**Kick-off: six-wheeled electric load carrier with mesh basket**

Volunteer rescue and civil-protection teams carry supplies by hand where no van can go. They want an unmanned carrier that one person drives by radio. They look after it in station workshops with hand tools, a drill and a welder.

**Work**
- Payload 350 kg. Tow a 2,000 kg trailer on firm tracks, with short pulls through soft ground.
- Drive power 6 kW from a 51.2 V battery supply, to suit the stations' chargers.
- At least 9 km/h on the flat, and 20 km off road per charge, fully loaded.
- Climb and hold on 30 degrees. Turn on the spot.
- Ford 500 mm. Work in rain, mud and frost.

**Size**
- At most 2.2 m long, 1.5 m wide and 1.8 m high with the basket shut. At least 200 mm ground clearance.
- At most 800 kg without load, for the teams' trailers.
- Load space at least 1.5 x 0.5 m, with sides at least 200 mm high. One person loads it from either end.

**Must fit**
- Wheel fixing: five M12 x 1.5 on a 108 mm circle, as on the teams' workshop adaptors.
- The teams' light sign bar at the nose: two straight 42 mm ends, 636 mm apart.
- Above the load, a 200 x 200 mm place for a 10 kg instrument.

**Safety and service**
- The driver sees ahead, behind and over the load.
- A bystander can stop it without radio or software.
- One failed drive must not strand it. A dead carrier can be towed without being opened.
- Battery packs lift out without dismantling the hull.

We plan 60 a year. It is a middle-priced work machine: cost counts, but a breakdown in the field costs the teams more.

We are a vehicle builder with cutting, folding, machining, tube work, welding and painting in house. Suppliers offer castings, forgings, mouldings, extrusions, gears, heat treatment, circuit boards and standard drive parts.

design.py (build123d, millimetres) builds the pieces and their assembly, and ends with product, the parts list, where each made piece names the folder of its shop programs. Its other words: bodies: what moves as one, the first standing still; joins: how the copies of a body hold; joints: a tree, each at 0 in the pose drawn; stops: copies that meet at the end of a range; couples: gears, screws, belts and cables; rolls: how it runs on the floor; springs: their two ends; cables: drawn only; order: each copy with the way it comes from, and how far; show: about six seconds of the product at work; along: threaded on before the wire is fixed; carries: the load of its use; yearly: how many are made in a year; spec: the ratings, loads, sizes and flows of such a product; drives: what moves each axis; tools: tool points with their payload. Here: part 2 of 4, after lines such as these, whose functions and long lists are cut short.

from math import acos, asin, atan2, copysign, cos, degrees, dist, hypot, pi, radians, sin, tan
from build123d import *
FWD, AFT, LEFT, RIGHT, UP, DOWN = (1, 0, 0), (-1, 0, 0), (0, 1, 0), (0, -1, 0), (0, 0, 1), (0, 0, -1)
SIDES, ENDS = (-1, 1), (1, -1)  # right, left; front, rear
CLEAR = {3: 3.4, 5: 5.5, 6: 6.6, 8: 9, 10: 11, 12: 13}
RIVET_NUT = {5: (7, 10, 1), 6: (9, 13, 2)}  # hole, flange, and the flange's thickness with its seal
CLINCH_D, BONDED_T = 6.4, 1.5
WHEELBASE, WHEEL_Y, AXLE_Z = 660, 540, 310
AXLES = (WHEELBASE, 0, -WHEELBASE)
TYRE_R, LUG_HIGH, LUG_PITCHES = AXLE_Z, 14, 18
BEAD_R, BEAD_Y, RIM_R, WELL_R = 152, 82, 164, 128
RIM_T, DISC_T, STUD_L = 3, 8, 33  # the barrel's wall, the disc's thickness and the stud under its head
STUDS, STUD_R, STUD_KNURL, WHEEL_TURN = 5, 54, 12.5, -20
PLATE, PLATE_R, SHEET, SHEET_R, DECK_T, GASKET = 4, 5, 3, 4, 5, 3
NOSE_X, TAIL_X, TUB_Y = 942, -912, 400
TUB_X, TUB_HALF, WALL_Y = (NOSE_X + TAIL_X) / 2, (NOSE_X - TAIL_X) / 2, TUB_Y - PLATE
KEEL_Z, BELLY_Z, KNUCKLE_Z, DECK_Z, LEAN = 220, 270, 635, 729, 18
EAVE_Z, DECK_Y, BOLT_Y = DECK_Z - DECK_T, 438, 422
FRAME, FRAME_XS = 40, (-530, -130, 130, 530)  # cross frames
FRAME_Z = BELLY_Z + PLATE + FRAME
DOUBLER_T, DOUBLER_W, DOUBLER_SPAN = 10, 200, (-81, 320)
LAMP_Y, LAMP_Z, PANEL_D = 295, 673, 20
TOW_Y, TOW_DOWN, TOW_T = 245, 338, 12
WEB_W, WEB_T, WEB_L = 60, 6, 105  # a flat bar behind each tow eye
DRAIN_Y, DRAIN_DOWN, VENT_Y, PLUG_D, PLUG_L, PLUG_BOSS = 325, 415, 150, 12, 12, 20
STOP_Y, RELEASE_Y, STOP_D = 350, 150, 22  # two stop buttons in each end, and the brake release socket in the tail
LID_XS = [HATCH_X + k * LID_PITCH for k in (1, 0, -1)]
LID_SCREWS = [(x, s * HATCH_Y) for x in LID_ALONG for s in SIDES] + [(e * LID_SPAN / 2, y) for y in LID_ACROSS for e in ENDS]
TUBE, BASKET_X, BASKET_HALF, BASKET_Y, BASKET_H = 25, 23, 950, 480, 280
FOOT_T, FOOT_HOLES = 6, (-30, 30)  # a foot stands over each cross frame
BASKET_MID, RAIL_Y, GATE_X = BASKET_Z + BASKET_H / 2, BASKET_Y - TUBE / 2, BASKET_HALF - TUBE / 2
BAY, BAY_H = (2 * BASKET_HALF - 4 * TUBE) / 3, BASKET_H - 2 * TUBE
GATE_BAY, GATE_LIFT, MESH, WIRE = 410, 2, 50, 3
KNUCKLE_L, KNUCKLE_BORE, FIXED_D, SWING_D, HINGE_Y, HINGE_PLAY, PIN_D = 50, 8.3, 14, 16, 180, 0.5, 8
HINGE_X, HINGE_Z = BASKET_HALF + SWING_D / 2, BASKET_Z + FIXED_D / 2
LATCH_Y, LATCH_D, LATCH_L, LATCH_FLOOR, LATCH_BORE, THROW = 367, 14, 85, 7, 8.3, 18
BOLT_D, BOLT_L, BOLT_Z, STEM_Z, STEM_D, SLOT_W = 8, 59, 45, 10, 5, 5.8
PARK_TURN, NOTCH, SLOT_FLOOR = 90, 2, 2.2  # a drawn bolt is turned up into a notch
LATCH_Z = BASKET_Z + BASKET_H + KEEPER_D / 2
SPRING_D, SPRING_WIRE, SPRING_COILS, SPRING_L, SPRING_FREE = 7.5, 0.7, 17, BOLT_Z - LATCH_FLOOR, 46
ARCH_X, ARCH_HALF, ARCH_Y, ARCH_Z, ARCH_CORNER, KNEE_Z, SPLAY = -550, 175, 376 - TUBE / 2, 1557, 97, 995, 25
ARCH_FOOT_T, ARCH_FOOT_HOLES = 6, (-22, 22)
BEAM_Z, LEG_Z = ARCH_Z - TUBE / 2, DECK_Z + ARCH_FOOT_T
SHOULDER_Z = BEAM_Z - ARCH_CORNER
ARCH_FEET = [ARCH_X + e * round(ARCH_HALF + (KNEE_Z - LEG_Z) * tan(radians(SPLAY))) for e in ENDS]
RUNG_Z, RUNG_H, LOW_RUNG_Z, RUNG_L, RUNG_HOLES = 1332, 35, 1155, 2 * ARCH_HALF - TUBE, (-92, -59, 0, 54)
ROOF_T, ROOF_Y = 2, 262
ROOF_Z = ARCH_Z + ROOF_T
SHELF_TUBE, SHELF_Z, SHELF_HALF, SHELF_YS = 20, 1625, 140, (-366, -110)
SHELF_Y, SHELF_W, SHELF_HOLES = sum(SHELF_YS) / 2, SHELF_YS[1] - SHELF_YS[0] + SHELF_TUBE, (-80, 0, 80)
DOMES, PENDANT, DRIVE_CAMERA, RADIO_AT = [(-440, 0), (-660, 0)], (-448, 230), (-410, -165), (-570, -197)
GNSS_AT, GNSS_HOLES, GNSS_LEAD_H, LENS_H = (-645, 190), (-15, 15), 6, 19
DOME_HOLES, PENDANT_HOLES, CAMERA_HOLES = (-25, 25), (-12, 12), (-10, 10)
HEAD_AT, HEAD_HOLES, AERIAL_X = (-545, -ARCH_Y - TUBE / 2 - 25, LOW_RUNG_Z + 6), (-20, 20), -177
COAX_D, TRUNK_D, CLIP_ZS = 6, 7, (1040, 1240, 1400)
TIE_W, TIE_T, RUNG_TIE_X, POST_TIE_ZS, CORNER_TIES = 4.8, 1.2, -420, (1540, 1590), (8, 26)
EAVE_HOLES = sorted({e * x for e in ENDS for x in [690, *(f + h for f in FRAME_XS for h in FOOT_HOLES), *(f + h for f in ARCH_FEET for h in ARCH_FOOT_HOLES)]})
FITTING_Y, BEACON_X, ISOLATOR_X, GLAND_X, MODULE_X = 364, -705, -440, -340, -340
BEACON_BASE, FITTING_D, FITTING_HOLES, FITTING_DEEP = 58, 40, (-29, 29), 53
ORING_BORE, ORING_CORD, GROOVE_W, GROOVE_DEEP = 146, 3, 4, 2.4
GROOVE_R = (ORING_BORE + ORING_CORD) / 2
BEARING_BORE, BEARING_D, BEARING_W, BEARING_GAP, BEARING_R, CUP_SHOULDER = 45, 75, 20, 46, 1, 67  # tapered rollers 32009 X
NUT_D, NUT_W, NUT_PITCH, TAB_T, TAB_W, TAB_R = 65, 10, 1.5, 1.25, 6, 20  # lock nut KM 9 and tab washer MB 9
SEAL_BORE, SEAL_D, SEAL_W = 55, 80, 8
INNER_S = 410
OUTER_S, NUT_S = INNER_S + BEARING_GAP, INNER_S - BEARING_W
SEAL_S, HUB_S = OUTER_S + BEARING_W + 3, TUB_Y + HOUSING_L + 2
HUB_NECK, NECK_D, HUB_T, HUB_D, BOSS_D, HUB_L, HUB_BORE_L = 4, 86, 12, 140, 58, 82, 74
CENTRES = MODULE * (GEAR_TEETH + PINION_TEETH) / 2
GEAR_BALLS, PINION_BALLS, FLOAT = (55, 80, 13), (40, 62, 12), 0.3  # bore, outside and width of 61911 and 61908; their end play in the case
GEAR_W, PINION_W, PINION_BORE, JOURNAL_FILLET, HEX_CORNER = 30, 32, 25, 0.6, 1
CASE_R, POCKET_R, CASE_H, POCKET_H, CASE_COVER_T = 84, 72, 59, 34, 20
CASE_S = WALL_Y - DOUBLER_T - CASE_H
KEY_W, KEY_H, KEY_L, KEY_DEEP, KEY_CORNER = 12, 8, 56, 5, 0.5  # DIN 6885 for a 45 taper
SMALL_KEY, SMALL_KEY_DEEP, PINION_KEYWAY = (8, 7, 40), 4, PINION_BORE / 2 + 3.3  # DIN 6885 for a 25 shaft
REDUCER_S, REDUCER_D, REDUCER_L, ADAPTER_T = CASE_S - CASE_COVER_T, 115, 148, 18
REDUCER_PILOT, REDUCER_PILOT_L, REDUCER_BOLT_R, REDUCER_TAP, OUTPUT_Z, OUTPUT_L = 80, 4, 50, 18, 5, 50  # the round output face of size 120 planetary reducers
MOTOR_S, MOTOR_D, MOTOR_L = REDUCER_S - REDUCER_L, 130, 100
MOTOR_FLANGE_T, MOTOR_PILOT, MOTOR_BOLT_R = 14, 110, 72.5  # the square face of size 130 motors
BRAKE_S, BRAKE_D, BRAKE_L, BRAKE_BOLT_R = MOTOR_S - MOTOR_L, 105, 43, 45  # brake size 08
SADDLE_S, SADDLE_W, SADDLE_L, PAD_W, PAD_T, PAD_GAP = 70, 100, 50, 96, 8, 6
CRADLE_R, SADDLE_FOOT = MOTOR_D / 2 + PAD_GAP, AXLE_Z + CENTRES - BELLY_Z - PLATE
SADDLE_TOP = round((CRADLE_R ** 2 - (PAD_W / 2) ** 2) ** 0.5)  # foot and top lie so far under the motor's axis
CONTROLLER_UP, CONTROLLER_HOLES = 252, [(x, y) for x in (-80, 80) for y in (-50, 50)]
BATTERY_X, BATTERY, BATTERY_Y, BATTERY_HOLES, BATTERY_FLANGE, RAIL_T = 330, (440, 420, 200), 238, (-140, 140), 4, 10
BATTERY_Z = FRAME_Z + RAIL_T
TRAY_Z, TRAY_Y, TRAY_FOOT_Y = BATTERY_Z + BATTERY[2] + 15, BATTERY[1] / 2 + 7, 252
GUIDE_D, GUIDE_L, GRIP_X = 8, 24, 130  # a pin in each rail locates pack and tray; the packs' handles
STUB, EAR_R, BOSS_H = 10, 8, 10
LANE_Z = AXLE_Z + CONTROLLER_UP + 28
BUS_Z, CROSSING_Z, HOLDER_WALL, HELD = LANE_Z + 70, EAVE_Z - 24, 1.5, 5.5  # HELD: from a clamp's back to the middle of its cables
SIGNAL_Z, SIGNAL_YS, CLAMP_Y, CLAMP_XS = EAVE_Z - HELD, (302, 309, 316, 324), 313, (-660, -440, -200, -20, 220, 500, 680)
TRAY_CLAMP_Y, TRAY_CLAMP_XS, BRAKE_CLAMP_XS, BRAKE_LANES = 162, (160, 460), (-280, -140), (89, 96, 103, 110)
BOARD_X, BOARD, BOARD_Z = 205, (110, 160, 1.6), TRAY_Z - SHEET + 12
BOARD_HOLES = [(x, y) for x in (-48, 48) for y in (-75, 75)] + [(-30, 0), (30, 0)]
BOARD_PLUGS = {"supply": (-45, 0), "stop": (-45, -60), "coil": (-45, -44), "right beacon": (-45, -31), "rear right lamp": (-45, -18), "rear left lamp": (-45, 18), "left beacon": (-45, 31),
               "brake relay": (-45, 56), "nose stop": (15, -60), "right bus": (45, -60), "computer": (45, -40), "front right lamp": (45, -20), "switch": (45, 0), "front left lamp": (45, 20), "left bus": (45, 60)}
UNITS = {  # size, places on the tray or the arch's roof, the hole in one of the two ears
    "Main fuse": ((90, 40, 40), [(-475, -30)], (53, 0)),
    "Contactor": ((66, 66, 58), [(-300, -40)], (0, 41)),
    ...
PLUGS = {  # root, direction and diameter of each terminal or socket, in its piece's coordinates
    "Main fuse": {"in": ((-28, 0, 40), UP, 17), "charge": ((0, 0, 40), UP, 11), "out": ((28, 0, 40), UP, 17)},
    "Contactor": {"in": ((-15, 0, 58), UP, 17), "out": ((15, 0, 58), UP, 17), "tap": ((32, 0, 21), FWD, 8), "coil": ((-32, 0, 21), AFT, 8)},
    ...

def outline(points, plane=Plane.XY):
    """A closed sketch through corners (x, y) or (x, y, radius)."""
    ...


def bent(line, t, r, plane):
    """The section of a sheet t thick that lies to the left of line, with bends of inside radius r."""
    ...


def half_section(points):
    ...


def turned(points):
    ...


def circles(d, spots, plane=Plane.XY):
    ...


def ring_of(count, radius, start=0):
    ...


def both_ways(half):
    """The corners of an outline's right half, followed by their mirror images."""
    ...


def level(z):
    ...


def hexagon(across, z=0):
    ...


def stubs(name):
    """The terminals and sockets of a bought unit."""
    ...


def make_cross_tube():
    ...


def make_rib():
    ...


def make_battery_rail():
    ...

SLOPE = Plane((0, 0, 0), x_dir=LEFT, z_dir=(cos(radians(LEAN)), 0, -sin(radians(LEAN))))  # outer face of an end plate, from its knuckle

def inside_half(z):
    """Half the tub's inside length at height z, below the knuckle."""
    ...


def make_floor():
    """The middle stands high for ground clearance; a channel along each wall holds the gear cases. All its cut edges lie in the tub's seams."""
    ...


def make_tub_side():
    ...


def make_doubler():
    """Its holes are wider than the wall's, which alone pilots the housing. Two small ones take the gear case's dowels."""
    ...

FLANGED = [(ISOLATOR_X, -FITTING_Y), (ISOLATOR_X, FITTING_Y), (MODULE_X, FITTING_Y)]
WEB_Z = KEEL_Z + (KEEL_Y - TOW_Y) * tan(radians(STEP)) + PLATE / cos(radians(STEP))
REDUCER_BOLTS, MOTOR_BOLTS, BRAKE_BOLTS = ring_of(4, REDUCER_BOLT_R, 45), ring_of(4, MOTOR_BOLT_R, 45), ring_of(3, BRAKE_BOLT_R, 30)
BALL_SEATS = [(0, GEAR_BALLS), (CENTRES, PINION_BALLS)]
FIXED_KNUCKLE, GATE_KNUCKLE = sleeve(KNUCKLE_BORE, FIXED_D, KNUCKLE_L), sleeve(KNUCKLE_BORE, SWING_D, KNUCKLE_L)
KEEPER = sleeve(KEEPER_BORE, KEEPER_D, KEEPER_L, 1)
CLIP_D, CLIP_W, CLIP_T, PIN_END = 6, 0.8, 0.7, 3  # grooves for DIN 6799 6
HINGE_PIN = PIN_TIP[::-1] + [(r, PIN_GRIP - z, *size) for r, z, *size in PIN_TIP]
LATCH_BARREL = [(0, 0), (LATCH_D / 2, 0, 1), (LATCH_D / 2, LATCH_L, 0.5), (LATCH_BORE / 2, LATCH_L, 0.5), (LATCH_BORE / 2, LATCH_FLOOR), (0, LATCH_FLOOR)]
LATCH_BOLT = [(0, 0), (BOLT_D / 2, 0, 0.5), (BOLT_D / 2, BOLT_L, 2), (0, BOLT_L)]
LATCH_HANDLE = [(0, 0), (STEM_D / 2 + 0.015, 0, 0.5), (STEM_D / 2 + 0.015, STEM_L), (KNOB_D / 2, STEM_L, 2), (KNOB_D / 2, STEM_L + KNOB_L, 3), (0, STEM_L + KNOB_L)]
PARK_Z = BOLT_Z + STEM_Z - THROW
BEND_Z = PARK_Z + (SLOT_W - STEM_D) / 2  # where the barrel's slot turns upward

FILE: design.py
def make_basket_foot():
    with BuildPart() as part:
        extrude(outline(both_ways([(48, BASKET_Y - BOLT_Y - 3), (48, -16, 8)])), FOOT_T)
        with Locations(*[(x, 0) for x in FOOT_HOLES]):
            Hole(CLEAR[8] / 2)
    return part.part


def make_sill():
    """It ties the sides together under a gate; two tabs carry the fixed knuckles. Origin under the hinge line, y outward."""
    near, edge = HINGE_Y + KNUCKLE_L + HINGE_PLAY + 1, -SWING_D / 2 - 3
    far = near + KNUCKLE_L - 2
    with BuildPart() as part:
        extrude(outline(both_ways([(near, edge), (near, 4), (far, 4), (far, edge), (BASKET_Y - 3, edge), (BASKET_Y - 3, edge - 40, 3)])), FOOT_T)
    return part.part


def make_gate_stop():
    with BuildPart() as part:
        extrude(outline([(0, -9), (22, -9, 4), (22, 9, 4), (0, 9)]), PLATE)
    return part.part


def make_fixed_knuckle():
    return turned(FIXED_KNUCKLE)


def make_gate_knuckle():
    return turned(GATE_KNUCKLE)


def make_hinge_pin():
    return turned(HINGE_PIN)


def make_keeper():
    return turned(KEEPER)


def latch_barrel(hand):
    """The ends of its slot stop the bolt both ways. At the drawn end the slot turns upward into a notch, where the spring keeps the handle."""
    with BuildPart() as part:
        revolve(half_section(LATCH_BARREL), Axis.Z)
        for way, across, run in ((FWD, (0, hand, 0), THROW), ((0, hand, 0), FWD, NOTCH)):
            side = Plane(Vector(way) * SLOT_FLOOR, x_dir=UP, z_dir=way)
            with BuildSketch(side):
                with Locations((PARK_Z + run / 2, 0)):
                    SlotOverall(run + STEM_D, SLOT_W)
                with Locations((BEND_Z, side.y_dir.dot(Vector(across)) * LATCH_D / 2)):
                    Rectangle(SLOT_W, LATCH_D)
            extrude(amount=LATCH_D, mode=Mode.SUBTRACT)
    return part.part


def make_latch_barrel():
    return latch_barrel(1)


def make_latch_barrel_b():
    return latch_barrel(-1)


def make_latch_bolt():
    with BuildPart() as part:
        revolve(half_section(LATCH_BOLT), Axis.Z)
        extrude(circles(STEM_D, [(0, STEM_Z)], Plane.YZ), BOLT_D, both=True, mode=Mode.SUBTRACT)
    return part.part


def make_latch_handle():
    return turned(LATCH_HANDLE)


def make_latch_spring():
    with BuildPart() as part:
        with BuildSketch():
            Circle(SPRING_D / 2)
            Circle(SPRING_D / 2 - SPRING_WIRE, mode=Mode.SUBTRACT)
        extrude(amount=SPRING_L)
    return part.part


def make_arch_foot():
    with BuildPart() as part:
        extrude(outline(both_ways([(35, 14, 6), (35, ARCH_Y - BOLT_Y - 21, 6)])), ARCH_FOOT_T)
        with Locations(*[(x, 0) for x in ARCH_FOOT_HOLES]):
            Hole(CLEAR[8] / 2)
    return part.part


def ears(name):
    x, y = UNITS[name][2]
    return [(s * x, s * y) for s in SIDES]


def ear_spots(*names):
    return [(x + u, y + v) for name in names for x, y in UNITS[name][1] for u, v in ears(name)]


HUNG_SCREWS = [(x + h, y) for x, y in DOMES for h in DOME_HOLES] + [(PENDANT[0] + h, PENDANT[1]) for h in PENDANT_HOLES]
CAMERA_SCREWS = [(DRIVE_CAMERA[0] - 10 + h, DRIVE_CAMERA[1]) for h in CAMERA_HOLES]
GNSS_SCREWS = [(GNSS_AT[0] + h, GNSS_AT[1]) for h in GNSS_HOLES]
SHELF_BOLTS = [(e * SHELF_HALF, y) for e in ENDS for y in SHELF_HOLES]


def make_roof_plate():
    with BuildPart() as part:
        with BuildSketch():
            RectangleRounded(2 * ARCH_HALF + 12, 2 * ROOF_Y, 5)
        extrude(amount=ROOF_T)
        with Locations(*[(x - ARCH_X, y) for x, y in HUNG_SCREWS + CAMERA_SCREWS + GNSS_SCREWS + ear_spots("Radio")]):
            Hole(CLEAR[5] / 2)
    return part.part


def make_shelf_plate():
    with BuildPart() as part:
        with BuildSketch():
            RectangleRounded(2 * SHELF_HALF + SHELF_TUBE - 4, SHELF_W - 6, 4)
        extrude(amount=ROOF_T)
        with Locations(*SHELF_BOLTS):
            Hole(CLEAR[5] / 2)
    return part.part


# ---------------------------------------------------------------- trays and board
POWER_SPOTS, CONTROL_SPOTS = ear_spots("Main fuse", "Contactor", "Fuse block", "Converter", "Brake relay"), ear_spots("Computer", "Switch")
TRAY_FOOT = BATTERY_Z + BATTERY_FLANGE + SHEET - TRAY_Z
STANDOFF_D = 4.2
PACK_HOLES = [(x, s * BATTERY_Y) for x in (*BATTERY_HOLES, 0) for s in SIDES]
POWER_HOLES = {CLINCH_D: [(x + BATTERY_X, y) for x, y in POWER_SPOTS]}
CONTROL_HOLES = {CLINCH_D: [(x - BATTERY_X, y) for x, y in CONTROL_SPOTS], STANDOFF_D: [(x + BOARD_X - BATTERY_X, y) for x, y in BOARD_HOLES]}


def tray(holes):
    """A hat that straddles a battery and shares its four screws and two pins. Origin: the middle of its top."""
    with BuildPart() as part:
        extrude(bent(both_ways([(TRAY_FOOT_Y, TRAY_FOOT), (TRAY_Y, TRAY_FOOT), (TRAY_Y, 0)]), SHEET, SHEET_R, Plane.YZ), BATTERY[0] / 2, both=True)
        extrude(circles(CLEAR[8], PACK_HOLES, level(TRAY_FOOT)), -SHEET, mode=Mode.SUBTRACT)
        for d, spots in holes.items():
            extrude(circles(d, spots), -SHEET, mode=Mode.SUBTRACT)
    return part.part


def make_power_tray():
    return tray(POWER_HOLES)


def make_control_tray():
    return tray(CONTROL_HOLES)


def make_vehicle_board():
    with BuildPart() as part:
        Box(*BOARD, align=(Align.CENTER, Align.CENTER, Align.MIN))
        with Locations(*BOARD_HOLES):
            Hole(3.2 / 2)
    return part.part


# ---------------------------------------------------------------- bought: wheels and mesh
VALVE = Plane(((WELL_R + BEAD_R) / 2, 0, 50), x_dir=LEFT, z_dir=(-12, 0, BEAD_R - WELL_R))
LUGS = [[(-22, 2), (2, -8), (30, 14), (50, 50), (32, 57), (14, 26)],  # along the tread, across it
        [(38, 66), (58, 59), (68, 84), (70, 112), (43, 112), (44, 86)],
        [(-28, 32), (-9, 25), (11, 62), (16, 97), (-10, 97), (-9, 70)]]


def make_rim():
    """Drop-centre barrel with a 12 inch bead seat."""
    line = [(RIM_R, -BEAD_Y - 10), (RIM_R, -BEAD_Y), (BEAD_R, -BEAD_Y), (BEAD_R, -62), (WELL_R, -50), (WELL_R, 44), (BEAD_R, 56), (BEAD_R, BEAD_Y), (RIM_R, BEAD_Y), (RIM_R, BEAD_Y + 10)]
    with BuildPart() as part:
        revolve(bent(line, RIM_T, 3, Plane.XZ), Axis.Z)
        extrude(circles(11.3, [(0, 0)], VALVE), 6, both=True, mode=Mode.SUBTRACT)
    return part.part


def make_valve():
    return turned([(0, -3), (8, -3, 1), (8, -0.3), (5.65, -0.3), (5.65, 3.5), (7, 4.5), (4, 18), (4, 24), (4.8, 24), (4.8, 33, 1), (0, 33)])


def crowned(half):
    """A barrel of fine facets through (radius, z) and its mirror image."""
    rings = [[(x, y, z) for x, y in ring_of(3 * LUG_PITCHES, r, 1)] for r, z in [(r, -z) for r, z in half[::-1]] + half]
    facets = [(a[k - 1], a[k], b[k], b[k - 1]) for a, b in zip(rings, rings[1:]) for k in range(len(a))]
    return Solid(Shell([Face(Wire.make_polygon(corners)) for corners in [rings[0][::-1], *facets, rings[-1]]]))


def make_tyre():
    """Rounded carcass with swept chevron bars and shoulder blocks; the two halves are half a pitch apart. Its beads are stretched onto the rim."""
    # The tread's curve is drawn in facets
    crown, pitch, toe = TYRE_R - LUG_HIGH, 360 / LUG_PITCHES, BEAD_R - 3.2
    both_walls = lambda half: outline(half + [(r, -z) for r, z in half[::-1]], Plane.XZ)
    tops = crowned([(TYRE_R, 17), (304, 47), (293, 76), (278, 96), (257, 103)])
    lugs = [(extrude(outline([(u, v * s) for u, v in corners], Plane.YZ.offset(253)), 70).rotate(Axis.Z, s * pitch / 4) & tops).solid() for s in SIDES for corners in LUGS]
    with BuildPart() as part:
        add(crowned([(crown, 16), (291, 45), (281, 70), (267, 88), (250, 96.5)]))
        Hole(240)
        revolve(both_walls([(246, 100), (243, 102), (239, 100), (222, 101.5), (205, 100), (189, 96.5), (176, 91), (172, 93), (RIM_R + 1, 90), (RIM_R + 1, BEAD_Y), (0, BEAD_Y)]), Axis.Z)
        add([lug.rotate(Axis.Z, pitch * k) for lug in lugs for k in range(LUG_PITCHES)])
        revolve(both_walls([(crown - 8, 22), (272, 67), (243, 91), (205, 92), (170, 74), (toe, 68), (toe, BEAD_Y - 9), (BEAD_R + 7, BEAD_Y + 1), (0, BEAD_Y + 1)]), Axis.Z, mode=Mode.SUBTRACT)
    return part.part


def mesh(width, uprights):
    with BuildPart() as part:
        extrude(circles(WIRE, [(MESH * (k - (uprights - 1) / 2), 1) for k in range(uprights)]), BAY_H / 2, both=True)
        extrude(circles(WIRE, [(-1, MESH * k) for k in range(-2, 3)], Plane.YZ), width / 2, both=True)
    return part.part


def make_side_mesh():
    return mesh(BAY, 11)


def make_gate_mesh():
    return mesh(GATE_BAY, 8)


# ---------------------------------------------------------------- bought: drive parts
def make_bearing_cup():
    return turned([(31.5, 0), (BEARING_D / 2, 0, 0.8), (BEARING_D / 2, 15.5), (35.5, 15.5)])


def make_bearing_cone():
    # Its rollers and cage are drawn as one ring with it
    return turned([(BEARING_BORE / 2, 0), (26.5, 0), (26.5, 1), (31.72, 1), (35.46, 15.5), (34.5, 17.5), (30, 17.5), (30, BEARING_W), (BEARING_BORE / 2, BEARING_W, BEARING_R)])


def ball_rings(bore, d, width):
    """The outer and the inner ring of a sealed ball bearing."""
    # Its balls and seals are drawn as a rib on the inner ring
    wall, a, b = round((d - bore) * 0.16, 1), 0.25 * width, 0.75 * width
    race, land = d / 2 - wall, bore / 2 + wall
    return (turned([(race, 0), (d / 2, 0, 0.6), (d / 2, width, 0.6), (race, width), (race, b), (race + 1, b), (race + 1, a), (race, a)]),
            turned([(bore / 2, 0, 0.6), (land, 0), (land, a + 0.03), (race + 0.97, a + 0.03), (race + 0.97, b - 0.03), (land, b - 0.03), (land, width), (bore / 2, width, 0.6)]))


def make_lock_nut():
    with BuildPart() as part:
        revolve(half_section([(BEARING_BORE / 2, 0), (28, 0), (NUT_D / 2, 2.5), (NUT_D / 2, NUT_W, 0.5), (BEARING_BORE / 2, NUT_W)]), Axis.Z)
        with PolarLocations(NUT_D / 2, 4):
            Box(5, TAB_W, 2 * NUT_W, mode=Mode.SUBTRACT)
    return part.part


def make_tab_washer():
    """Its inner tab lies in the axle's slot, and an outer one is bent into the nut."""
    # The outer tabs that stay unbent are left off
    tab = NUT_D / 2 - 2.3
    with BuildPart() as part:
        with BuildSketch():
            Circle(28)
            Circle(BEARING_BORE / 2 + 0.1, mode=Mode.SUBTRACT)
            with Locations((TAB_R, 0)):
                Rectangle(tab - TAB_R, TAB_W - 0.2, align=(Align.MIN, Align.CENTER))
        extrude(amount=TAB_T)
        with Locations((tab, 0)):
            Box(TAB_T, TAB_W - 0.2, 8, align=(Align.MIN, Align.CENTER, Align.MIN))
    return part.part


def make_shaft_seal():
    r, lip = SEAL_D / 2, SEAL_BORE / 2
    return turned([(r + 0.12, 0, 0.5), (r + 0.12, SEAL_W), (lip + 0.5, SEAL_W), (lip - 0.2, 2), (lip + 1, 0.5), (lip + 3.5, 0.5), (lip + 3.5, 5.5), (r - 2, 5.5), (r - 2, 0)])


def make_thermal_pad():
    with BuildPart() as part:
        with BuildSketch():
            Circle(CRADLE_R)
            Circle(CRADLE_R - PAD_T, mode=Mode.SUBTRACT)
            Polygon((0, 0), (-PAD_W, -2 * SADDLE_TOP - 2), (PAD_W, -2 * SADDLE_TOP - 2), align=None, mode=Mode.INTERSECT)
        extrude(amount=SADDLE_L)
    return part.part


def make_housing_oring():
    with BuildPart() as part:
        Torus(GROOVE_R, ORING_CORD / 2)
    return part.part


def key(w, h, length):
    with BuildPart() as part:
        with BuildSketch(Plane.YZ):
            SlotOverall(length, w, rotation=90)
        extrude(amount=h)
        chamfer(part.faces().sort_by(Axis.X)[-1].edges(), KEY_CORNER)
    return part.part


def keyed_bore(d, z, play=0):
    with BuildSketch(level(z)) as sketch:
        Circle(d / 2 + play)
        Rectangle(d / 2 + 2.3 + play, (6 if d > 17 else 5) + 2 * play, align=(Align.MIN, Align.CENTER))
    return sketch.sketch


def motor_face(z):
    with BuildSketch(level(z)) as sketch:
        RectangleRounded(MOTOR_D + 2, MOTOR_D + 2, 12)
    return sketch.sketch


def make_reducer_case():
    """Origin: the middle of its output face."""
    pilot, r, back = REDUCER_PILOT / 2 - 0.02, REDUCER_D / 2, -REDUCER_L
    with BuildPart() as part:
        revolve(half_section([(0, REDUCER_PILOT_L), (pilot, REDUCER_PILOT_L, 0.5), (pilot, 0), (r, 0, 1), (r, back), (0, back)]), Axis.Z)
        extrude(motor_face(back), ADAPTER_T)
        revolve(half_section([(0, REDUCER_PILOT_L), (17.53, REDUCER_PILOT_L), (17.53, -40), (48, -40), (48, -96), (22, -96), (22, back + 4), (MOTOR_PILOT / 2, back + 4), (MOTOR_PILOT / 2, back), (0, back)]),
                Axis.Z, mode=Mode.SUBTRACT)
        extrude(circles(10, REDUCER_BOLTS), -REDUCER_TAP, mode=Mode.SUBTRACT)
        extrude(circles(8, MOTOR_BOLTS, level(back)), ADAPTER_T, mode=Mode.SUBTRACT)
    return part.part


OUTPUT_TIP, PINION_KEY_AT = OUTPUT_Z + OUTPUT_L, (PINION_BORE / 2 - SMALL_KEY_DEEP, 0, OUTPUT_Z + OUTPUT_L / 2)


def make_reducer_output():
    r = PINION_BORE / 2 - 0.01
    with BuildPart() as part:
        revolve(half_section([(0, -80), (46, -80), (46, -40.05), (17.5, -40.05), (17.5, OUTPUT_Z), (r, OUTPUT_Z), (r, OUTPUT_TIP, 1), (0, OUTPUT_TIP)]), Axis.Z)
        with Locations(PINION_KEY_AT):
            add(key(*SMALL_KEY), mode=Mode.SUBTRACT)
    return part.part


def make_reducer_input():
    with BuildPart() as part:
        revolve(half_section([(0, -REDUCER_L + 6), (18, -REDUCER_L + 6), (18, -110), (21.97, -110), (21.97, -95.95), (46, -95.95), (46, -80.3), (0, -80.3)]), Axis.Z)
        extrude(keyed_bore(19, -REDUCER_L, 0.01), 41, mode=Mode.SUBTRACT)
    return part.part


def make_motor_stator():
    """Finned frame with its windings and bearings. Origin: the middle of its front face."""
    r, pilot, back = MOTOR_D / 2, MOTOR_PILOT / 2 - 0.02, -MOTOR_L
    fins = [p for z in (-23, -54, -62, -88) for p in ((r, z), (r - 3, z), (r - 3, z - 4), (r, z - 4))]
    with BuildPart() as part:
        revolve(half_section([(0, 3), (pilot, 3, 0.5), (pilot, 0), (r, 0), *fins, (r, back, 2), (0, back)]), Axis.Z)
        extrude(motor_face(0), -MOTOR_FLANGE_T)
        revolve(half_section([(0, 3), (12.53, 3), (12.53, -18), (35.5, -18), (35.5, back + 18), (12.53, back + 18), (12.53, back), (0, back)]), Axis.Z, mode=Mode.SUBTRACT)
        add(stubs("Motor stator"))
        extrude(circles(CLEAR[8], MOTOR_BOLTS), -MOTOR_FLANGE_T, mode=Mode.SUBTRACT)
        extrude(circles(5, BRAKE_BOLTS, level(back)), 12, mode=Mode.SUBTRACT)
    return part.part


def make_motor_rotor():
    back = -MOTOR_L
    with BuildPart() as part:
        revolve(half_section([(0, back), (12.5, back), (12.5, back + 18.05), (35, back + 18.05), (35, -18.05), (12.5, -18.05), (12.5, 6), (0, 6)]), Axis.Z)
        extrude(keyed_bore(19, 6), 34)
        extrude(keyed_bore(15, back), -22)
    return part.part


def make_brake_body():
    """Spring-applied, with a lever that frees it on the bench. Origin: its face on the motor."""
    r = BRAKE_D / 2
    with BuildPart() as part:
        revolve(half_section([(16, 0), (r, 0), (r, -4), (r - 3, -4), (r - 3, -16), (r, -16), (r, -BRAKE_L, 2), (16, -BRAKE_L), (16, -12.2), (38, -12.2), (38, -3.8), (16, -3.8)]), Axis.Z)
        add(stubs("Brake body"))
        extrude(circles(8, [(0, -30)], Plane.YZ.offset(r - 2)), 14)
        extrude(circles(CLEAR[5], BRAKE_BOLTS), -BRAKE_L, mode=Mode.SUBTRACT)
    return part.part


def make_brake_disc():
    with BuildPart() as part:
        revolve(half_section([(0, 0), (12, 0), (12, -4), (37, -4), (37, -12), (14, -12), (14, -20), (0, -20)]), Axis.Z)
        extrude(keyed_bore(15, 0, 0.01), -20, mode=Mode.SUBTRACT)
    return part.part


def make_wheel_stud():
    # The knurl's crests stand 0.3 over the hole and cut into it; they are drawn as a plain seat
    return turned([(0, -4), (9, -4, 1), (9, 0), (STUD_KNURL / 2 + 0.02, 0), (STUD_KNURL / 2 + 0.02, HUB_T - 1), (6, HUB_T - 0.5), (6, STUD_L, 1), (0, STUD_L)])


# ---------------------------------------------------------------- bought: electrics
def make_controller():
    """Its base gives its heat to the doubler and the wall."""
    with BuildPart() as part:
        with BuildSketch():
            RectangleRounded(180, 120, 6)
        extrude(amount=-7)
        with BuildSketch():
            RectangleRounded(142, 120, 8)
        extrude(amount=-50)
        fillet(part.faces().sort_by(Axis.Z)[0].edges(), 3)
        add(stubs("Controller"))
        extrude(circles(CLEAR[6], CONTROLLER_HOLES), -7, mode=Mode.SUBTRACT)
    return part.part


def make_battery():
    """Two handles lie sunk in its top, for two people or the hooks of a hoist."""
    with BuildPart() as part:
        Box(*BATTERY, align=(Align.CENTER, Align.CENTER, Align.MIN))
        fillet(part.edges().filter_by(Axis.Z), 8)
        with BuildSketch():
            RectangleRounded(BATTERY[0] - 40, 2 * TRAY_FOOT_Y, 8)
        extrude(amount=BATTERY_FLANGE)
        with BuildSketch(level(BATTERY[2])):
            with GridLocations(2 * GRIP_X, 1, 2, 1):
                RectangleRounded(90, 130, 15)
        extrude(amount=-45, mode=Mode.SUBTRACT)
        extrude(circles(16, [(e * GRIP_X, BATTERY[2] - 9) for e in ENDS], Plane.XZ), 70, both=True)
        add(stubs("Battery"))
        extrude(circles(CLEAR[8], PACK_HOLES), BATTERY_FLANGE, mode=Mode.SUBTRACT)
    return part.part


def unit(name, fins=0, corner=4, ear=SHEET, hole=CLEAR[5]):
    """A sealed case with two ears and its terminals."""
    length, width, height = UNITS[name][0]
    with BuildPart() as part:
        with BuildSketch():
            RectangleRounded(length, width, corner)
        extrude(amount=height)
        chamfer(part.faces().sort_by(Axis.Z)[-1].edges(), 1.5)
        with BuildSketch():
            SlotCenterPoint((0, 0), ears(name)[0], 2 * EAR_R)
        extrude(amount=ear)
        if fins:
            with BuildSketch(level(height)):
                with GridLocations(1, (width - 10) / fins, 1, fins):
                    Rectangle(length, 5)
            extrude(amount=-8, mode=Mode.SUBTRACT)
        add(stubs(name))
        extrude(circles(hole, ears(name)), ear, mode=Mode.SUBTRACT)
    return part.part


def fitting(name, top):
    """A sealed deck fitting on a two-hole flange; top: the half section of what stands on it."""
    deep = -PLUGS[name][next(iter(PLUGS[name]))][0][2]
    with BuildPart() as part:
        with BuildSketch():
            RectangleRounded(74, 46, 10)
        extrude(amount=4)
        revolve(half_section([(0, -deep), (FITTING_D / 2, -deep), (FITTING_D / 2, 2), *top]), Axis.Z)
        add(stubs(name))
        extrude(circles(CLEAR[5], [(x, 0) for x in FITTING_HOLES]), 4, mode=Mode.SUBTRACT)
    return part.part


def make_isolator_knob():
    with BuildPart() as part:
        Cylinder(18, 6, align=(Align.CENTER, Align.CENTER, Align.MIN))
        with BuildSketch():
            SlotOverall(42, 10, rotation=90)
        extrude(amount=22)
    return part.part


def bulkhead(name, d, top):
    """A round fitting with a threaded neck; top: the half section of what stands outside."""
    with BuildPart() as part:
        revolve(half_section([(0, -30), (d / 2, -30, 1), (d / 2, 0), *top]), Axis.Z)
        add(stubs(name))
    return part.part


BEZEL = [(18, 0), (18, 5, 2), (8, 5), (8, 2), (0, 2)]
CAPPED = [(19, 4), (19, 10), (22, 10), (22, 24, 3), (0, 24)]

def dome(radius, height):
    """A lens or cover: a cylinder with its top edge well rounded."""
    with BuildPart() as part:
        Cylinder(radius, height, align=(Align.CENTER, Align.CENTER, Align.MIN))
        fillet(part.edges().sort_by(Axis.Z)[-1], min(radius, height) - 0.5)
    return part.part


def hung_camera(name, section, holes):
    with BuildPart() as part:
        revolve(half_section(section), Axis.Z)
        add(stubs(name))
        extrude(circles(5, [(x, 0) for x in holes]), -11, mode=Mode.SUBTRACT)
    return part.part


def make_gnss_aerial():
    with BuildPart() as part:
        add(dome(33, 26))
        add(stubs("GNSS aerial"))
        extrude(circles(5, [(x, 0) for x in GNSS_HOLES]), 11, mode=Mode.SUBTRACT)
    return part.part


def make_drive_camera():
    with BuildPart() as part:
        with Locations((-10, 0)):
            Box(30, 16, 8, align=(Align.CENTER, Align.CENTER, Align.MIN))
        extrude(circles(30, [(0, LENS_H)], Plane.YZ), 25, both=True)
        extrude(circles(14, [(0, LENS_H)], Plane.YZ.offset(25)), -3, mode=Mode.SUBTRACT)
        add(stubs("Drive camera"))
        extrude(circles(5, [(x - 10, 0) for x in CAMERA_HOLES]), 11, mode=Mode.SUBTRACT)
    return part.part


def make_radio_head():
    """The aerial's amplifier: a can on a square block with two lugs, and an elbow to the aerial's N socket."""
    can = [(-138, 0), (-138, 21), (-134, 24), (-128, 24), (-128, 22), (-42, 22), (-42, 24), (-35, 24), (-35, 20), (35, 20), (44, 20), (58, 8), (58, 0)]
    with BuildPart() as part:
        revolve(outline(can), Axis.X)
        Box(70, 50, 50)
        chamfer(part.edges().filter_by(Axis.X).filter_by(lambda e: abs(e.length - 70) < 1e-6 and abs(e.center().Z) > 24), 9)
        extrude(circles(16, [(0, 0)], Plane.YZ.offset(AERIAL_X)), -130 - AERIAL_X)
        with Locations((AERIAL_X, 0)):
            Box(24, 24, 24)
        extrude(outline([(-20, -24), (-6, -31, 4), (6, -31, 4), (20, -24), (20, 24), (6, 31, 4), (-6, 31, 4), (-20, 24)], Plane.XZ), 5, both=True)
        extrude(circles(16, [(AERIAL_X, 0)]), 24)
        add(stubs("Radio head"))
        extrude(circles(5, [(x, LOW_RUNG_Z - HEAD_AT[2]) for x in HEAD_HOLES], Plane.XZ.offset(-25)), 13, mode=Mode.SUBTRACT)
    return part.part


def make_aerial():
    return turned([(8, 0), (11.5, 0, 1), (11.5, 24, 1), (10, 24), (10, 274, 4), (0, 274), (0, 14), (8, 14)])


def cable_tie(tube, d=COAX_D):
    """Drawn tight round a square tube and a cable on its -y side."""
    with BuildSketch() as bundle:
        with GridLocations(tube - 6, tube - 6, 2, 2):
            Circle(3)
        with Locations((0, -(tube + d + 1) / 2)):
            Circle(d / 2 + 0.3)
        make_hull()
    with BuildPart() as part:
        with BuildSketch():
            offset(bundle.sketch, TIE_T)
            add(bundle.sketch, mode=Mode.SUBTRACT)
            with Locations((0, tube / 2 + 3)):
                Rectangle(7, 5)
        extrude(amount=TIE_W / 2, both=True)
    return part.part


def holder(width, height, length):
    """A self-adhesive strap that snaps shut round cables. They run along x; its back lies on z = 0."""
    with BuildPart() as part:
        with BuildSketch(Plane.YZ):
            with Locations((0, HOLDER_WALL + height / 2)):
                RectangleRounded(width + 2 * HOLDER_WALL, height + 2 * HOLDER_WALL, 2)
                Rectangle(width, height, mode=Mode.SUBTRACT)
        extrude(amount=length / 4, both=True)
        Box(length, max(width + 2 * HOLDER_WALL, length), HOLDER_WALL, align=(Align.CENTER, Align.CENTER, Align.MIN))
    return part.part


def make_gland():
    with BuildPart() as part:
        revolve(half_section([(0, -10), (8, -10), (8, 1), (7.6, 1), (7.6, 5.5), (10.6, 5.5), (10.6, 25, 3), (0, 25)]), Axis.Z)
        extrude(hexagon(19), 3.5)
        Hole(4.2)
    return part.part


def box_of(size, wall):
    """A closed carton or case, with the seam of its flaps."""
    with BuildPart() as part:
        Box(*size, align=(Align.CENTER, Align.CENTER, Align.MIN))
        fillet(part.edges(), 3)
        with Locations((0, 0, size[2] / 2)):
            Box(*[v - 2 * wall for v in size], mode=Mode.SUBTRACT)
        with Locations((0, 0, size[2])):
            Box(size[0], 3, wall, mode=Mode.SUBTRACT)
    return part.part


# ---------------------------------------------------------------- bought: fasteners
def shank(d, length):
    return [(0, -length), (d / 2, -length, 0.6), (d / 2, 0)]


def socket_screw(section, key_size, top, depth):
    with BuildPart() as part:
        revolve(half_section(section), Axis.Z)
        extrude(hexagon(key_size, top), -depth, mode=Mode.SUBTRACT)
    return part.part


def cap_screw(d, length):
    head, key_size = {5: (8.5, 4), 6: (10, 5), 8: (13, 6), 10: (16, 8)}[d]
    return socket_screw([*shank(d, length), (head / 2, 0), (head / 2, d, d / 10), (0, d)], key_size, d, 0.55 * d)


def button_screw(d, length):
    head, high, key_size = {3: (5.7, 1.65, 2), 5: (9.5, 2.75, 3), 6: (10.5, 3.3, 4), 8: (14, 4.4, 5)}[d]
    with BuildPart() as part:
        with BuildSketch(Plane.XZ):
            with BuildLine():
                Polyline((0.2 * head + 0.4, high), (0, high), (0, -length), (d / 2 - 0.4, -length), (d / 2, 0.4 - length), (d / 2, 0), (head / 2, 0), (head / 2, 0.15 * high))
                RadiusArc((head / 2, 0.15 * high), (0.2 * head + 0.4, high), -0.6 * head)
            make_face()
        revolve(axis=Axis.Z)
        extrude(hexagon(key_size, high), -0.6 * high, mode=Mode.SUBTRACT)
    return part.part


def sunk_screw(d, length):
    head = 2.24 * d
    return socket_screw([*shank(d, length)[:2], (d / 2, (d - head) / 2), (head / 2, 0), (0, 0)], d // 2 + 1, 0, 0.4 * d)


def hex_screw(d, length, across, high):
    with BuildPart() as part:
        extrude(hexagon(across), high)
        revolve(half_section([(0, 0), (across, 0), (across / 2, high), (0, high)]), Axis.Z, mode=Mode.INTERSECT)
        revolve(half_section([*shank(d, length), (0, 0)]), Axis.Z)
    return part.part


def nut(d, across, high, collar=0):
    with BuildPart() as part:
        extrude(hexagon(across), high)
        revolve(half_section([(0, 0), (across / 2, 0), (across / 2 + high / 2, high / 2), (across / 2, high), (0, high)]), Axis.Z, mode=Mode.INTERSECT)
        if collar:
            extrude(circles(0.92 * across, [(0, 0)], level(high)), collar)
        Hole(d / 2)
    return part.part


def rivet_nut_thread(d, grip):
    return -grip - 2, 1 - grip - 2.5 * d


def rivet_nut(d, grip):
    """Closed end, as set: its flange lies on z = 0, its bulge under a wall grip thick."""
    (hole, flange, t), (mouth, floor) = RIVET_NUT[d], rivet_nut_thread(d, grip)
    r = hole / 2
    return turned([(0, floor - 1), (r, floor - 1, 0.5), (r, mouth), (r + 1, mouth), (r + 1, -grip), (r, -grip), (r, 0), (flange / 2, 0), (flange / 2, t),
                   (r - 0.6, t), (r - 0.6, mouth), (d / 2, mouth), (d / 2, floor), (0, floor)])


def ring(bore, d, t):
    return turned([(bore / 2, 0), (d / 2, 0), (d / 2, t), (bore / 2, t)])


def dowel(d, length):
    return turned([(0, 0), (d / 2, 0, d / 10), (d / 2, length, d / 10), (0, length)])


def make_e_clip():
    with BuildPart() as part:
        with BuildSketch():
            Circle(6)
            Circle(CLIP_D / 2, mode=Mode.SUBTRACT)
            Rectangle(7, 5.3, align=(Align.MIN, Align.CENTER), mode=Mode.SUBTRACT)
        extrude(amount=CLIP_T)
    return part.part


# ---------------------------------------------------------------- places
def facing(origin, z_dir, x_dir):
    return Plane(origin, x_dir=x_dir, z_dir=z_dir).location


def along(middle, way, w):
    """The place of a sawn piece that runs along way, with its w side toward w."""
    return facing(middle, Vector(way).cross(Vector(w)), way)


def turn(sign):
    return Rot(0, 0, 0 if sign > 0 else 180)


FLIP = Rot(180, 0, 0)
STATIONS = [(x, s) for s in SIDES for x in AXLES]
WHEELS = [f"{axle} {side}" for side in ("right", "left") for axle in ("front", "middle", "rear")]
DRIVES = [facing((x, 0, AXLE_Z), (0, s, 0), (-s, 0, 0)) for x, s in STATIONS]
END_PLATES = [Pos(TUB_X + e * TUB_HALF, 0, KNUCKLE_Z) * turn(e) for e in ENDS]
NOSE, TAIL = [place * SLOPE.location for place in END_PLATES]
STRIPS = [place * Plane.YZ.location * Pos(0, LAMP_Z - KNUCKLE_Z) for place in END_PLATES]
LAMPS = [strip * Pos(s * LAMP_Y, 0) for strip in STRIPS for s in SIDES]
GATES = [Pos(BASKET_X, 0, 0) * turn(e) for e in ENDS]
HINGES = [gate * facing((HINGE_X, s * HINGE_Y, HINGE_Z), (0, s, 0), DOWN) for gate in GATES for s in SIDES]
LATCHES = [gate * facing((GATE_X, s * LATCH_Y, LATCH_Z), (0, s, 0), FWD) for gate in GATES for s in SIDES]  # the handles point away from the cargo
HOOPS = [(ARCH_X + e * ARCH_HALF, e) for e in ENDS]
BATTERIES = [Pos(e * BATTERY_X, 0, BATTERY_Z) * turn(e) for e in ENDS]
ARCH_BOLTS = [(f + h, s * BOLT_Y) for f in ARCH_FEET for h in ARCH_FOOT_HOLES for s in SIDES]
BASKET_BOLTS = [(f + h, s * BOLT_Y) for f in FRAME_XS for h in FOOT_HOLES for s in SIDES]
FENDER_BOLTS = [(x, s * BOLT_Y) for x in EAVE_HOLES for s in SIDES if (x, s * BOLT_Y) not in ARCH_BOLTS + BASKET_BOLTS]
BEACONS, STOP_BUTTONS = [Pos(BEACON_X, s * FITTING_Y, DECK_Z) for s in SIDES], [STRIPS[j] * Pos(s * ENDS[j] * STOP_Y, 0) for j in (1, 0) for s in SIDES]  # right and left in the tail, then in the nose
RELEASE_AT = STRIPS[1] * Pos(-RELEASE_Y, 0)
ISOLATOR_AT, CHARGE_AT, MODULE_AT = [Pos(x, y, DECK_Z) for x, y in FLANGED]
SHELF_ARMS = [Pos(ARCH_X + e * SHELF_HALF, SHELF_Y, SHELF_Z - SHELF_TUBE / 2) * Rot(0, 0, 90) for e in ENDS]
SHELF_SPOTS = [(ARCH_X + x, SHELF_Y + y) for x, y in SHELF_BOLTS]
MOUNTS = [facing((ARCH_X + x, -ARCH_Y - TUBE / 2, RUNG_Z), RIGHT, FWD) for x in RUNG_HOLES]
LID_SPOTS = [(x + u, v) for x in LID_XS for u, v in LID_SCREWS]
PLUG_PLACES = [*[TAIL * Pos(s * DRAIN_Y, -DRAIN_DOWN) for s in SIDES], STRIPS[1] * Pos(VENT_Y, 0)]
DECK_CLAMPS = [Pos(x, s * CLAMP_Y, EAVE_Z) * FLIP for s in SIDES for x in CLAMP_XS]
TRAY_CLAMPS = [Pos(x, s * TRAY_CLAMP_Y, TRAY_Z) for s in SIDES for x in TRAY_CLAMP_XS]
BRAKE_CLAMPS = [Pos(x, sum(BRAKE_LANES) / len(BRAKE_LANES), TRAY_Z) for x in BRAKE_CLAMP_XS]
RIB_SADDLES = [facing((x, s * (WALL_Y - FRAME), BUS_Z), (0, -s, 0), FWD) for s in SIDES for x in FRAME_XS]
PENDANT_WAY = [(PENDANT[0], 130), (-560, 60), (-560, -60)]
ROOF_SADDLES = [facing((x, y, ARCH_Z), DOWN, LEFT) for x, y in [(PENDANT[0], 155), (PENDANT_WAY[1][0], 0), *[(RADIO_AT[0] + PLUGS["Radio"][n][0][0], -230) for n in ("rear dome", "pendant", "front dome")]]]
ROOF_CLIPS = [facing((GNSS_AT[0], y, ROOF_Z), UP, LEFT) for y in (-50, 70)]
FRONT_CORNER = facing((HOOPS[0][0], ARCH_CORNER / 2 - ARCH_Y, SHOULDER_Z + ARCH_CORNER / 2), (0, 1, 1), (0, -1, 1))  # z along the tube, y forward
UPRIGHT_CLIPS = [facing((HOOPS[0][0], TUBE / 2 - ARCH_Y, z), LEFT, UP) for z in CLIP_ZS]


def drives(s, *inner, up=0, spots=((0, 0),)):
    """A place in each of the six drives, s from the middle plane."""
    return [drive * Pos(x, y + up, s) * place for drive in DRIVES for place in inner or [Pos()] for x, y in spots]


def wheels(*inner):
    """A place in each wheel; the tread points forward on both sides."""
    return [facing((x, s * WHEEL_Y, AXLE_Z), RIGHT, FWD) * place for x, s in STATIONS for place in inner or [Pos()]]


def at_level(z, spots, place=Pos()):
    return [Pos(x, y, z) * place for x, y in spots]


def on_tray(name):
    return at_level(TRAY_Z, UNITS[name][1])


def uprights(hand):
    return [along((x, s * ARCH_Y, (KNEE_Z + SHOULDER_Z) / 2), UP, (0, s, 0)) for x, e in HOOPS for s in SIDES if e * s == hand]


def leg(x, e, s):
    lean = radians(SPLAY)
    return along((x + e * (KNEE_Z - LEG_Z) / 2 * tan(lean), s * ARCH_Y, (KNEE_Z + LEG_Z) / 2), (-e * sin(lean), 0, cos(lean)), (e * cos(lean), 0, sin(lean)))


def webs(hand):
    lean = radians(LEAN)
    foot = (inside_half(WEB_Z) - WEB_W / 2 / cos(lean), hand * TOW_Y, WEB_Z)
    return [Pos(TUB_X, 0, 0) * turn(e) * facing(foot, RIGHT, (sin(lean), 0, cos(lean))) for e in ENDS]


def laid(shape, places):
    return [place * shape for place in places]


QUARTER, KEY_DOWN, CONTROLLER_S = Rot(0, 0, 90), Rot(0, 0, -90), WALL_Y - DOUBLER_T
CONTROLLERS, MOTORS, BRAKES = drives(CONTROLLER_S, up=CONTROLLER_UP), drives(MOTOR_S, up=CENTRES), drives(BRAKE_S, up=CENTRES)
BEARINGS = [drive * place for drive in DRIVES for place in (Pos(0, 0, INNER_S) * FLIP, Pos(0, 0, OUTER_S))]
GEAR_BEARINGS, PINION_BEARINGS = (drives(CASE_S, Pos(0, 0, -balls[2]), Pos(0, 0, POCKET_H), up=up) for up, balls in BALL_SEATS)
AXLE_ENDS, SADDLES = drives(HUB_S + HUB_BORE_L), drives(SADDLE_S, up=CENTRES)
GATE_MID = BASKET_MID + GATE_LIFT


# ---------------------------------------------------------------- wiring
def plug(name, key_name, place):
    """Where a cable leaves a terminal, and the way it leaves."""
    root, way, _ = PLUGS[name][key_name]
    tip = (place * Pos(Vector(root) + Vector(way) * STUB)).position
    return tip, (place * Pos(Vector(root) + Vector(way) * (STUB + 1))).position - tip


def tray_plug(name, key_name, copy=0):
    return plug(name, key_name, on_tray(name)[copy])


def board_plug(key_name):
    x, y = BOARD_PLUGS[key_name]
    return Vector(BOARD_X + x, y, BOARD_Z + BOARD[2] + 7), Vector(UP)


def out(end, length):
    return end[0] + end[1] * length


def at_height(end, z):
    return Vector(end[0].X, end[0].Y, z)


def cable(d, colour, start, corners, end):
    """Straight runs between two terminals, joined by bends of a little over three diameters' radius."""
    points = [start[0], *map(Vector, corners), end[0]]
    ways = [(b - a).normalized() for a, b in zip(points, points[1:])]
    through = [(points[0], ways[0])]
    for corner, before, after in zip(points[1:], ways, ways[1:]):
        back = 3.3 * d * tan(radians(before.get_angle(after) / 2))
        through += [(corner - before * back, before), (corner + after * back, after)] if back > 0.5 else []
    through.append((points[-1], ways[-1]))
    return {"d": d, "finish": f"{colour} rubber", "through": [["hull", [round(v, 1) for v in p], [round(v, 3) for v in way]] for p, way in through]}


def bridge(d, colour, start, z, end, *between):
    """From one upright terminal to another by way of height z."""
    return cable(d, colour, start, [at_height(start, z), *[(x, y, z) for x, y in between], at_height(end, z)], end)


def drive_cables(k):
    (x, s), controller = STATIONS[k], CONTROLLERS[k]
    lanes = {WHEELBASE: ("fore 0", "fore 1"), 0: ("fore 2", "fore 3"), -WHEELBASE: ("aft 0", "aft 1")}[x]
    if s < 0:
        lanes = {WHEELBASE: ("fore 3", "fore 2"), 0: ("fore 1", "fore 0"), -WHEELBASE: ("aft 1", "aft 0")}[x]
    poles = sorted(("plus", "minus"), key=lambda pole: -abs(plug("Controller", pole, controller)[0].X - UNITS["Fuse block"][1][0][0]))
    result = []
    for lane, pole in zip(lanes, poles):
        start, end = tray_plug("Fuse block", lane, s > 0), plug("Controller", pole, controller)
        first, last = TRAY_CLAMP_XS
        clamped = [(first - 120, LANE_Z), (first - 40, TRAY_Z + HELD), (last + 40, TRAY_Z + HELD), (last + 110, LANE_Z)] if x > last else []
        result.append(cable(8, "red" if pole == "plus" else "black", start, [(u, start[0].Y, z) for u, z in [*clamped, (end[0].X, LANE_Z)]], end))
    for d, colour, socket in ((13, "orange", "phases"), (6, "grey", "sensors")):
        start, end = plug("Controller", socket, controller), plug("Motor stator", socket, MOTORS[k])
        result.append(cable(d, colour, start, [*([out(start, 150)] if socket != "phases" else []), at_height(end, start[0].Z)], end))
    start, end = tray_plug("Brake relay", WHEELS[k]), plug("Brake body", "coil", BRAKES[k])
    lane, z = start[0].Y, start[0].Z
    way = {WHEELBASE: [(0 if s > 0 else 35, lane), (35, s * TRAY_CLAMP_Y), (x - 85, s * TRAY_CLAMP_Y)], 0: [(15 * s - 60, lane)], -WHEELBASE: [(x + 15 - 15 * s, lane)]}[x]
    return result + [cable(5, "black", start, [*[(u, v, z) for u, v in way], at_height(end, z)], end)]


def bus_cables(s):
    """CAN and the enable wire, from the board along a wall through its three controllers."""
    chain = [board_plug("left bus" if s > 0 else "right bus")]
    for k in (k for k, station in enumerate(STATIONS) if station[1] == s):
        chain += sorted((plug("Controller", socket, CONTROLLERS[k]) for socket in ("bus a", "bus b")), key=lambda end: -end[0].X)
    result = [bridge(5, "violet", a, BUS_Z, b) for a, b in zip(chain[::2], chain[1::2])]
    if s > 0:
        end = plug("Battery", "bus", BATTERIES[1])
        result.append(cable(5, "violet", chain[-1], [at_height(chain[-1], BUS_Z), (chain[-1][0].X, 0, BUS_Z), (chain[-1][0].X, 0, end[0].Z)], end))
    return result


def power_cables():
    plus, minus = (plug("Battery", pole, BATTERIES[1]) for pole in ("plus", "minus"))
    fuse_in, fuse_out, charge = (tray_plug("Main fuse", n) for n in ("in", "out", "charge"))
    isolator_in, isolator_out = (plug("Isolator body", n, ISOLATOR_AT) for n in ("in", "out"))
    socket_plus, socket_minus = (plug("Charge socket", n, CHARGE_AT) for n in ("plus", "minus"))
    contactor_in, left_minus, block_side = tray_plug("Contactor", "in"), tray_plug("Fuse block", "minus", 1), tray_plug("Fuse block", "left", 1)
    feed, converter_minus, supply = tray_plug("Fuse block", "right", 1), tray_plug("Converter", "minus"), tray_plug("Converter", "out")
    brakes, relay, release, socket = tray_plug("Converter", "brakes"), tray_plug("Brake relay", "supply"), tray_plug("Brake relay", "release"), plug("Release socket", "lead", RELEASE_AT)
    low, mid, high = LANE_Z + 20, LANE_Z + 70, LANE_Z + 103
    return [
        *[cable(d, colour, plug("Battery", n, BATTERIES[0]), [], plug("Battery", n, BATTERIES[1])) for d, colour, n in ((14, "red", "plus link"), (14, "black", "minus link"), (5, "violet", "bus link"))],
        cable(14, "red", plus, [out(plus, 52), at_height((out(plus, 52),), mid), at_height(fuse_in, mid)], fuse_in),
        cable(14, "black", minus, [out(minus, 52), at_height((out(minus, 52),), mid + 10), at_height(left_minus, mid + 10)], left_minus),
        cable(14, "red", isolator_in, [at_height(isolator_in, low), (isolator_in[0].X, -280, low), (isolator_in[0].X, -150, mid), at_height(fuse_out, mid)], fuse_out),
        cable(14, "red", isolator_out, [at_height(isolator_out, low), (isolator_out[0].X, -280, low), (isolator_out[0].X, -150, mid), at_height(contactor_in, mid)], contactor_in),
        bridge(14, "red", tray_plug("Contactor", "out"), mid + 8, tray_plug("Fuse block", "plus", 0)),
        *[bridge(14, colour, tray_plug("Fuse block", n, 0), high, tray_plug("Fuse block", n, 1)) for colour, n in (("red", "plus link"), ("black", "minus link"))],
        bridge(8, "red", socket_plus, low + 12, charge, (socket_plus[0].X, 60)),
        cable(8, "black", socket_minus, [at_height(socket_minus, block_side[0].Z), out(block_side, 50)], block_side),
        cable(5, "red", tray_plug("Contactor", "tap"), [], tray_plug("Converter", "plus")),
        cable(5, "black", feed, [(feed[0].X, converter_minus[0].Y, feed[0].Z)], converter_minus),
        cable(6, "red", supply, [out(supply, 40), at_height((out(supply, 120),), LANE_Z), at_height(board_plug("supply"), LANE_Z)], board_plug("supply")),
        cable(7, "red", brakes, [out(brakes, 110), out(relay, 20)], relay),
        cable(7, "red", socket, [out(socket, 50), out(release, 170)], release),
    ]


def into_lane(start, y, run):
    """From a plug across the tub, and up into a lane of the clamps under the deck. run: how far along x it goes meanwhile."""
    x = start[0].X + run
    return [at_height(start, CROSSING_Z), (x, y, CROSSING_Z), (x + copysign(45, run), y, SIGNAL_Z)]


def signal_cables():
    result, (camera_y, lamp_y, fitting_y, outer_y) = [], SIGNAL_YS
    for j, (e, name, port) in enumerate(zip(ENDS, ("front", "rear"), ("nose", "tail"))):
        for s, side in zip(SIDES, ("right", "left")):
            start, end = board_plug(f"{name} {side} lamp"), plug("Lamp bezel", "lead", LAMPS[2 * j + (s * e > 0)])
            result.append(cable(5, "black", start, [*into_lane(start, s * lamp_y, 100 * e), (out(end, 150).X, s * lamp_y, SIGNAL_Z), out(end, 30)], end))
        start, end = tray_plug("Switch", port), plug("Camera bezel", "lead", STRIPS[j])
        x = out(end, 25).X
        result.append(cable(5, "blue", start, [*into_lane(start, camera_y, 80 * e), (x, camera_y, SIGNAL_Z), (x, 80, SIGNAL_Z), out(end, 25)], end))
    for port, run, buttons in (("stop", -10, STOP_BUTTONS[:2]), ("nose stop", 60, STOP_BUTTONS[2:])):
        start, end = board_plug(port), plug("Stop button base", "lead", buttons[0])
        links = [plug("Stop button base", "link", button) for button in buttons]
        result += [cable(5, "yellow", start, [*into_lane(start, -camera_y, run), (out(end, 110).X, -camera_y, SIGNAL_Z), out(end, 25)], end),
                   cable(5, "yellow", links[0], [out(links[0], 25), *[(out(link, 60).X, 0.9 * link[0].Y, KNUCKLE_Z - 10) for link in links], out(links[1], 25)], links[1])]
    beacons = [(board_plug(f"{side} beacon"), plug("Beacon base", "lead", place), s * fitting_y) for s, side, place in zip(SIDES, ("right", "left"), BEACONS)]
    for start, end, y in (*beacons, (tray_plug("Switch", "module"), plug("Module socket", "net", MODULE_AT), outer_y)):
        x, under = end[0].X, end[0].Z - 18
        result.append(cable(5, "black", start, [*into_lane(start, y, -55), (x + 100, y, SIGNAL_Z), (x, y, under), at_height(end, under)], end))
    coil, power, net, switch = tray_plug("Contactor", "coil"), tray_plug("Computer", "power"), tray_plug("Computer", "net"), tray_plug("Switch", "power")
    port, aside = tray_plug("Switch", "computer"), -110
    return result + [
        bridge(4, "black", tray_plug("Brake relay", "coil"), LANE_Z + 15, board_plug("brake relay")),
        cable(4, "black", coil, [out(coil, 20), (out(coil, 20).X, aside, coil[0].Z), (60, aside, coil[0].Z), (120, aside, LANE_Z), at_height(board_plug("coil"), LANE_Z)], board_plug("coil")),
        cable(5, "black", power, [out(power, 25), at_height((out(power, 70),), LANE_Z), at_height(board_plug("computer"), LANE_Z)], board_plug("computer")),
        cable(4, "black", switch, [out(switch, 30), at_height((out(switch, 90),), LANE_Z), at_height(board_plug("switch"), LANE_Z)], board_plug("switch")),
        cable(4, "blue", net, [out(net, 16), at_height((out(net, 16),), LANE_Z + 25), at_height(port, LANE_Z + 25)], port),
    ]


def arch_cables():
    radio = lambda n: plug("Radio", n, Pos(*RADIO_AT, ROOF_Z))
    start, trunk, head, feed = tray_plug("Switch", "arch"), radio("trunk"), radio("head"), plug("Radio head", "feed", Pos(*HEAD_AT))
    hoop, inner, lane, post = HOOPS[0][0], TUBE / 2 + HELD - ARCH_Y, -SIGNAL_YS[-1], ARCH_X + SHELF_HALF
    foot = hoop + (KNEE_Z - DECK_Z - 140) * tan(radians(SPLAY))
    outer, behind = -ARCH_Y - (TUBE + COAX_D + 1) / 2, HOOPS[0][0] - (TUBE + COAX_D + 1) / 2
    corner = [(FRONT_CORNER * Pos(0, -(TUBE + TRUNK_D + 1) / 2, z)).position for z in (-35, 54)]
    result = [
        cable(TRUNK_D, "black", start, [*into_lane(start, lane, -50), (GLAND_X + 105, lane, SIGNAL_Z), (GLAND_X, 54 - FITTING_Y, DECK_Z - 50), (GLAND_X, -FITTING_Y, DECK_Z - 50), (GLAND_X, -FITTING_Y, DECK_Z + 45),
                                        (GLAND_X, inner, DECK_Z + 95), (foot, inner, DECK_Z + 140), (hoop, inner, KNEE_Z), (hoop, inner, CLIP_ZS[-1] + 15),
                                        (corner[0].X - 5, inner, SHOULDER_Z - 10), *corner, (hoop - 70, -315, ARCH_Z - 5), out(trunk, 45)], trunk),
        cable(COAX_D, "black", feed, [out(feed, 12), (RUNG_TIE_X - 12, outer, LOW_RUNG_Z), (behind, outer, LOW_RUNG_Z), (behind, outer, RUNG_Z), (post, outer, RUNG_Z + 60), (post, outer, SHELF_Z - 10),
                                      (head[0].X + 60, outer, SHELF_Z - 10), (head[0].X, outer, head[0].Z)], head),
        cable(5, "black", plug("GNSS aerial", "lead", Pos(*GNSS_AT, ROOF_Z)), [], radio("gnss")),
        cable(5, "black", plug("Drive camera", "net", Pos(*DRIVE_CAMERA, ROOF_Z)), [], radio("drive")),
    ]
    for name, spot, socket, between in (("Dome camera", DOMES[0], "front dome", []), ("Dome camera", DOMES[1], "rear dome", []), ("Pendant camera", PENDANT, "pendant", PENDANT_WAY)):
        start, end = plug(name, "net", Pos(*spot, ARCH_Z)), radio(socket)
        z, edge = start[0].Z, out(end, 18)
        result.append(cable(4.5, "black", start, [*([(x, y, z) for x, y in between] or [out(start, 40)]), (edge.X, -180, z), (edge.X, edge.Y, z), edge], end))
    return result


if __name__ == "__main__":
    (gear_outer, gear_inner), (pinion_outer, pinion_inner) = ball_rings(*GEAR_BALLS), ball_rings(*PINION_BALLS)
    assembly = Compound(children=[
        Pos(TUB_X, 0, 0) * make_floor(),  # Floor-1
        *laid(make_tub_side(), [facing((0, y, AXLE_Z), RIGHT, FWD) for y in (-WALL_Y, TUB_Y)]),  # Tub side
        *laid(make_doubler(), drives(CONTROLLER_S)),  # Doubler
        *laid(make_cross_tube(), [along((x, 0, FRAME_Z - FRAME / 2), LEFT, UP) for x in FRAME_XS]),  # Cross tube
        *laid(make_rib(), [along((x, s * (WALL_Y - FRAME / 2), (FRAME_Z + EAVE_Z) / 2), UP, FWD) for s in SIDES for x in FRAME_XS]),  # Rib
        *laid(make_battery_rail(), [Pos(e * BATTERY_X, s * BATTERY_Y, FRAME_Z + RAIL_T / 2) for e in ENDS for s in SIDES]),  # Battery rail
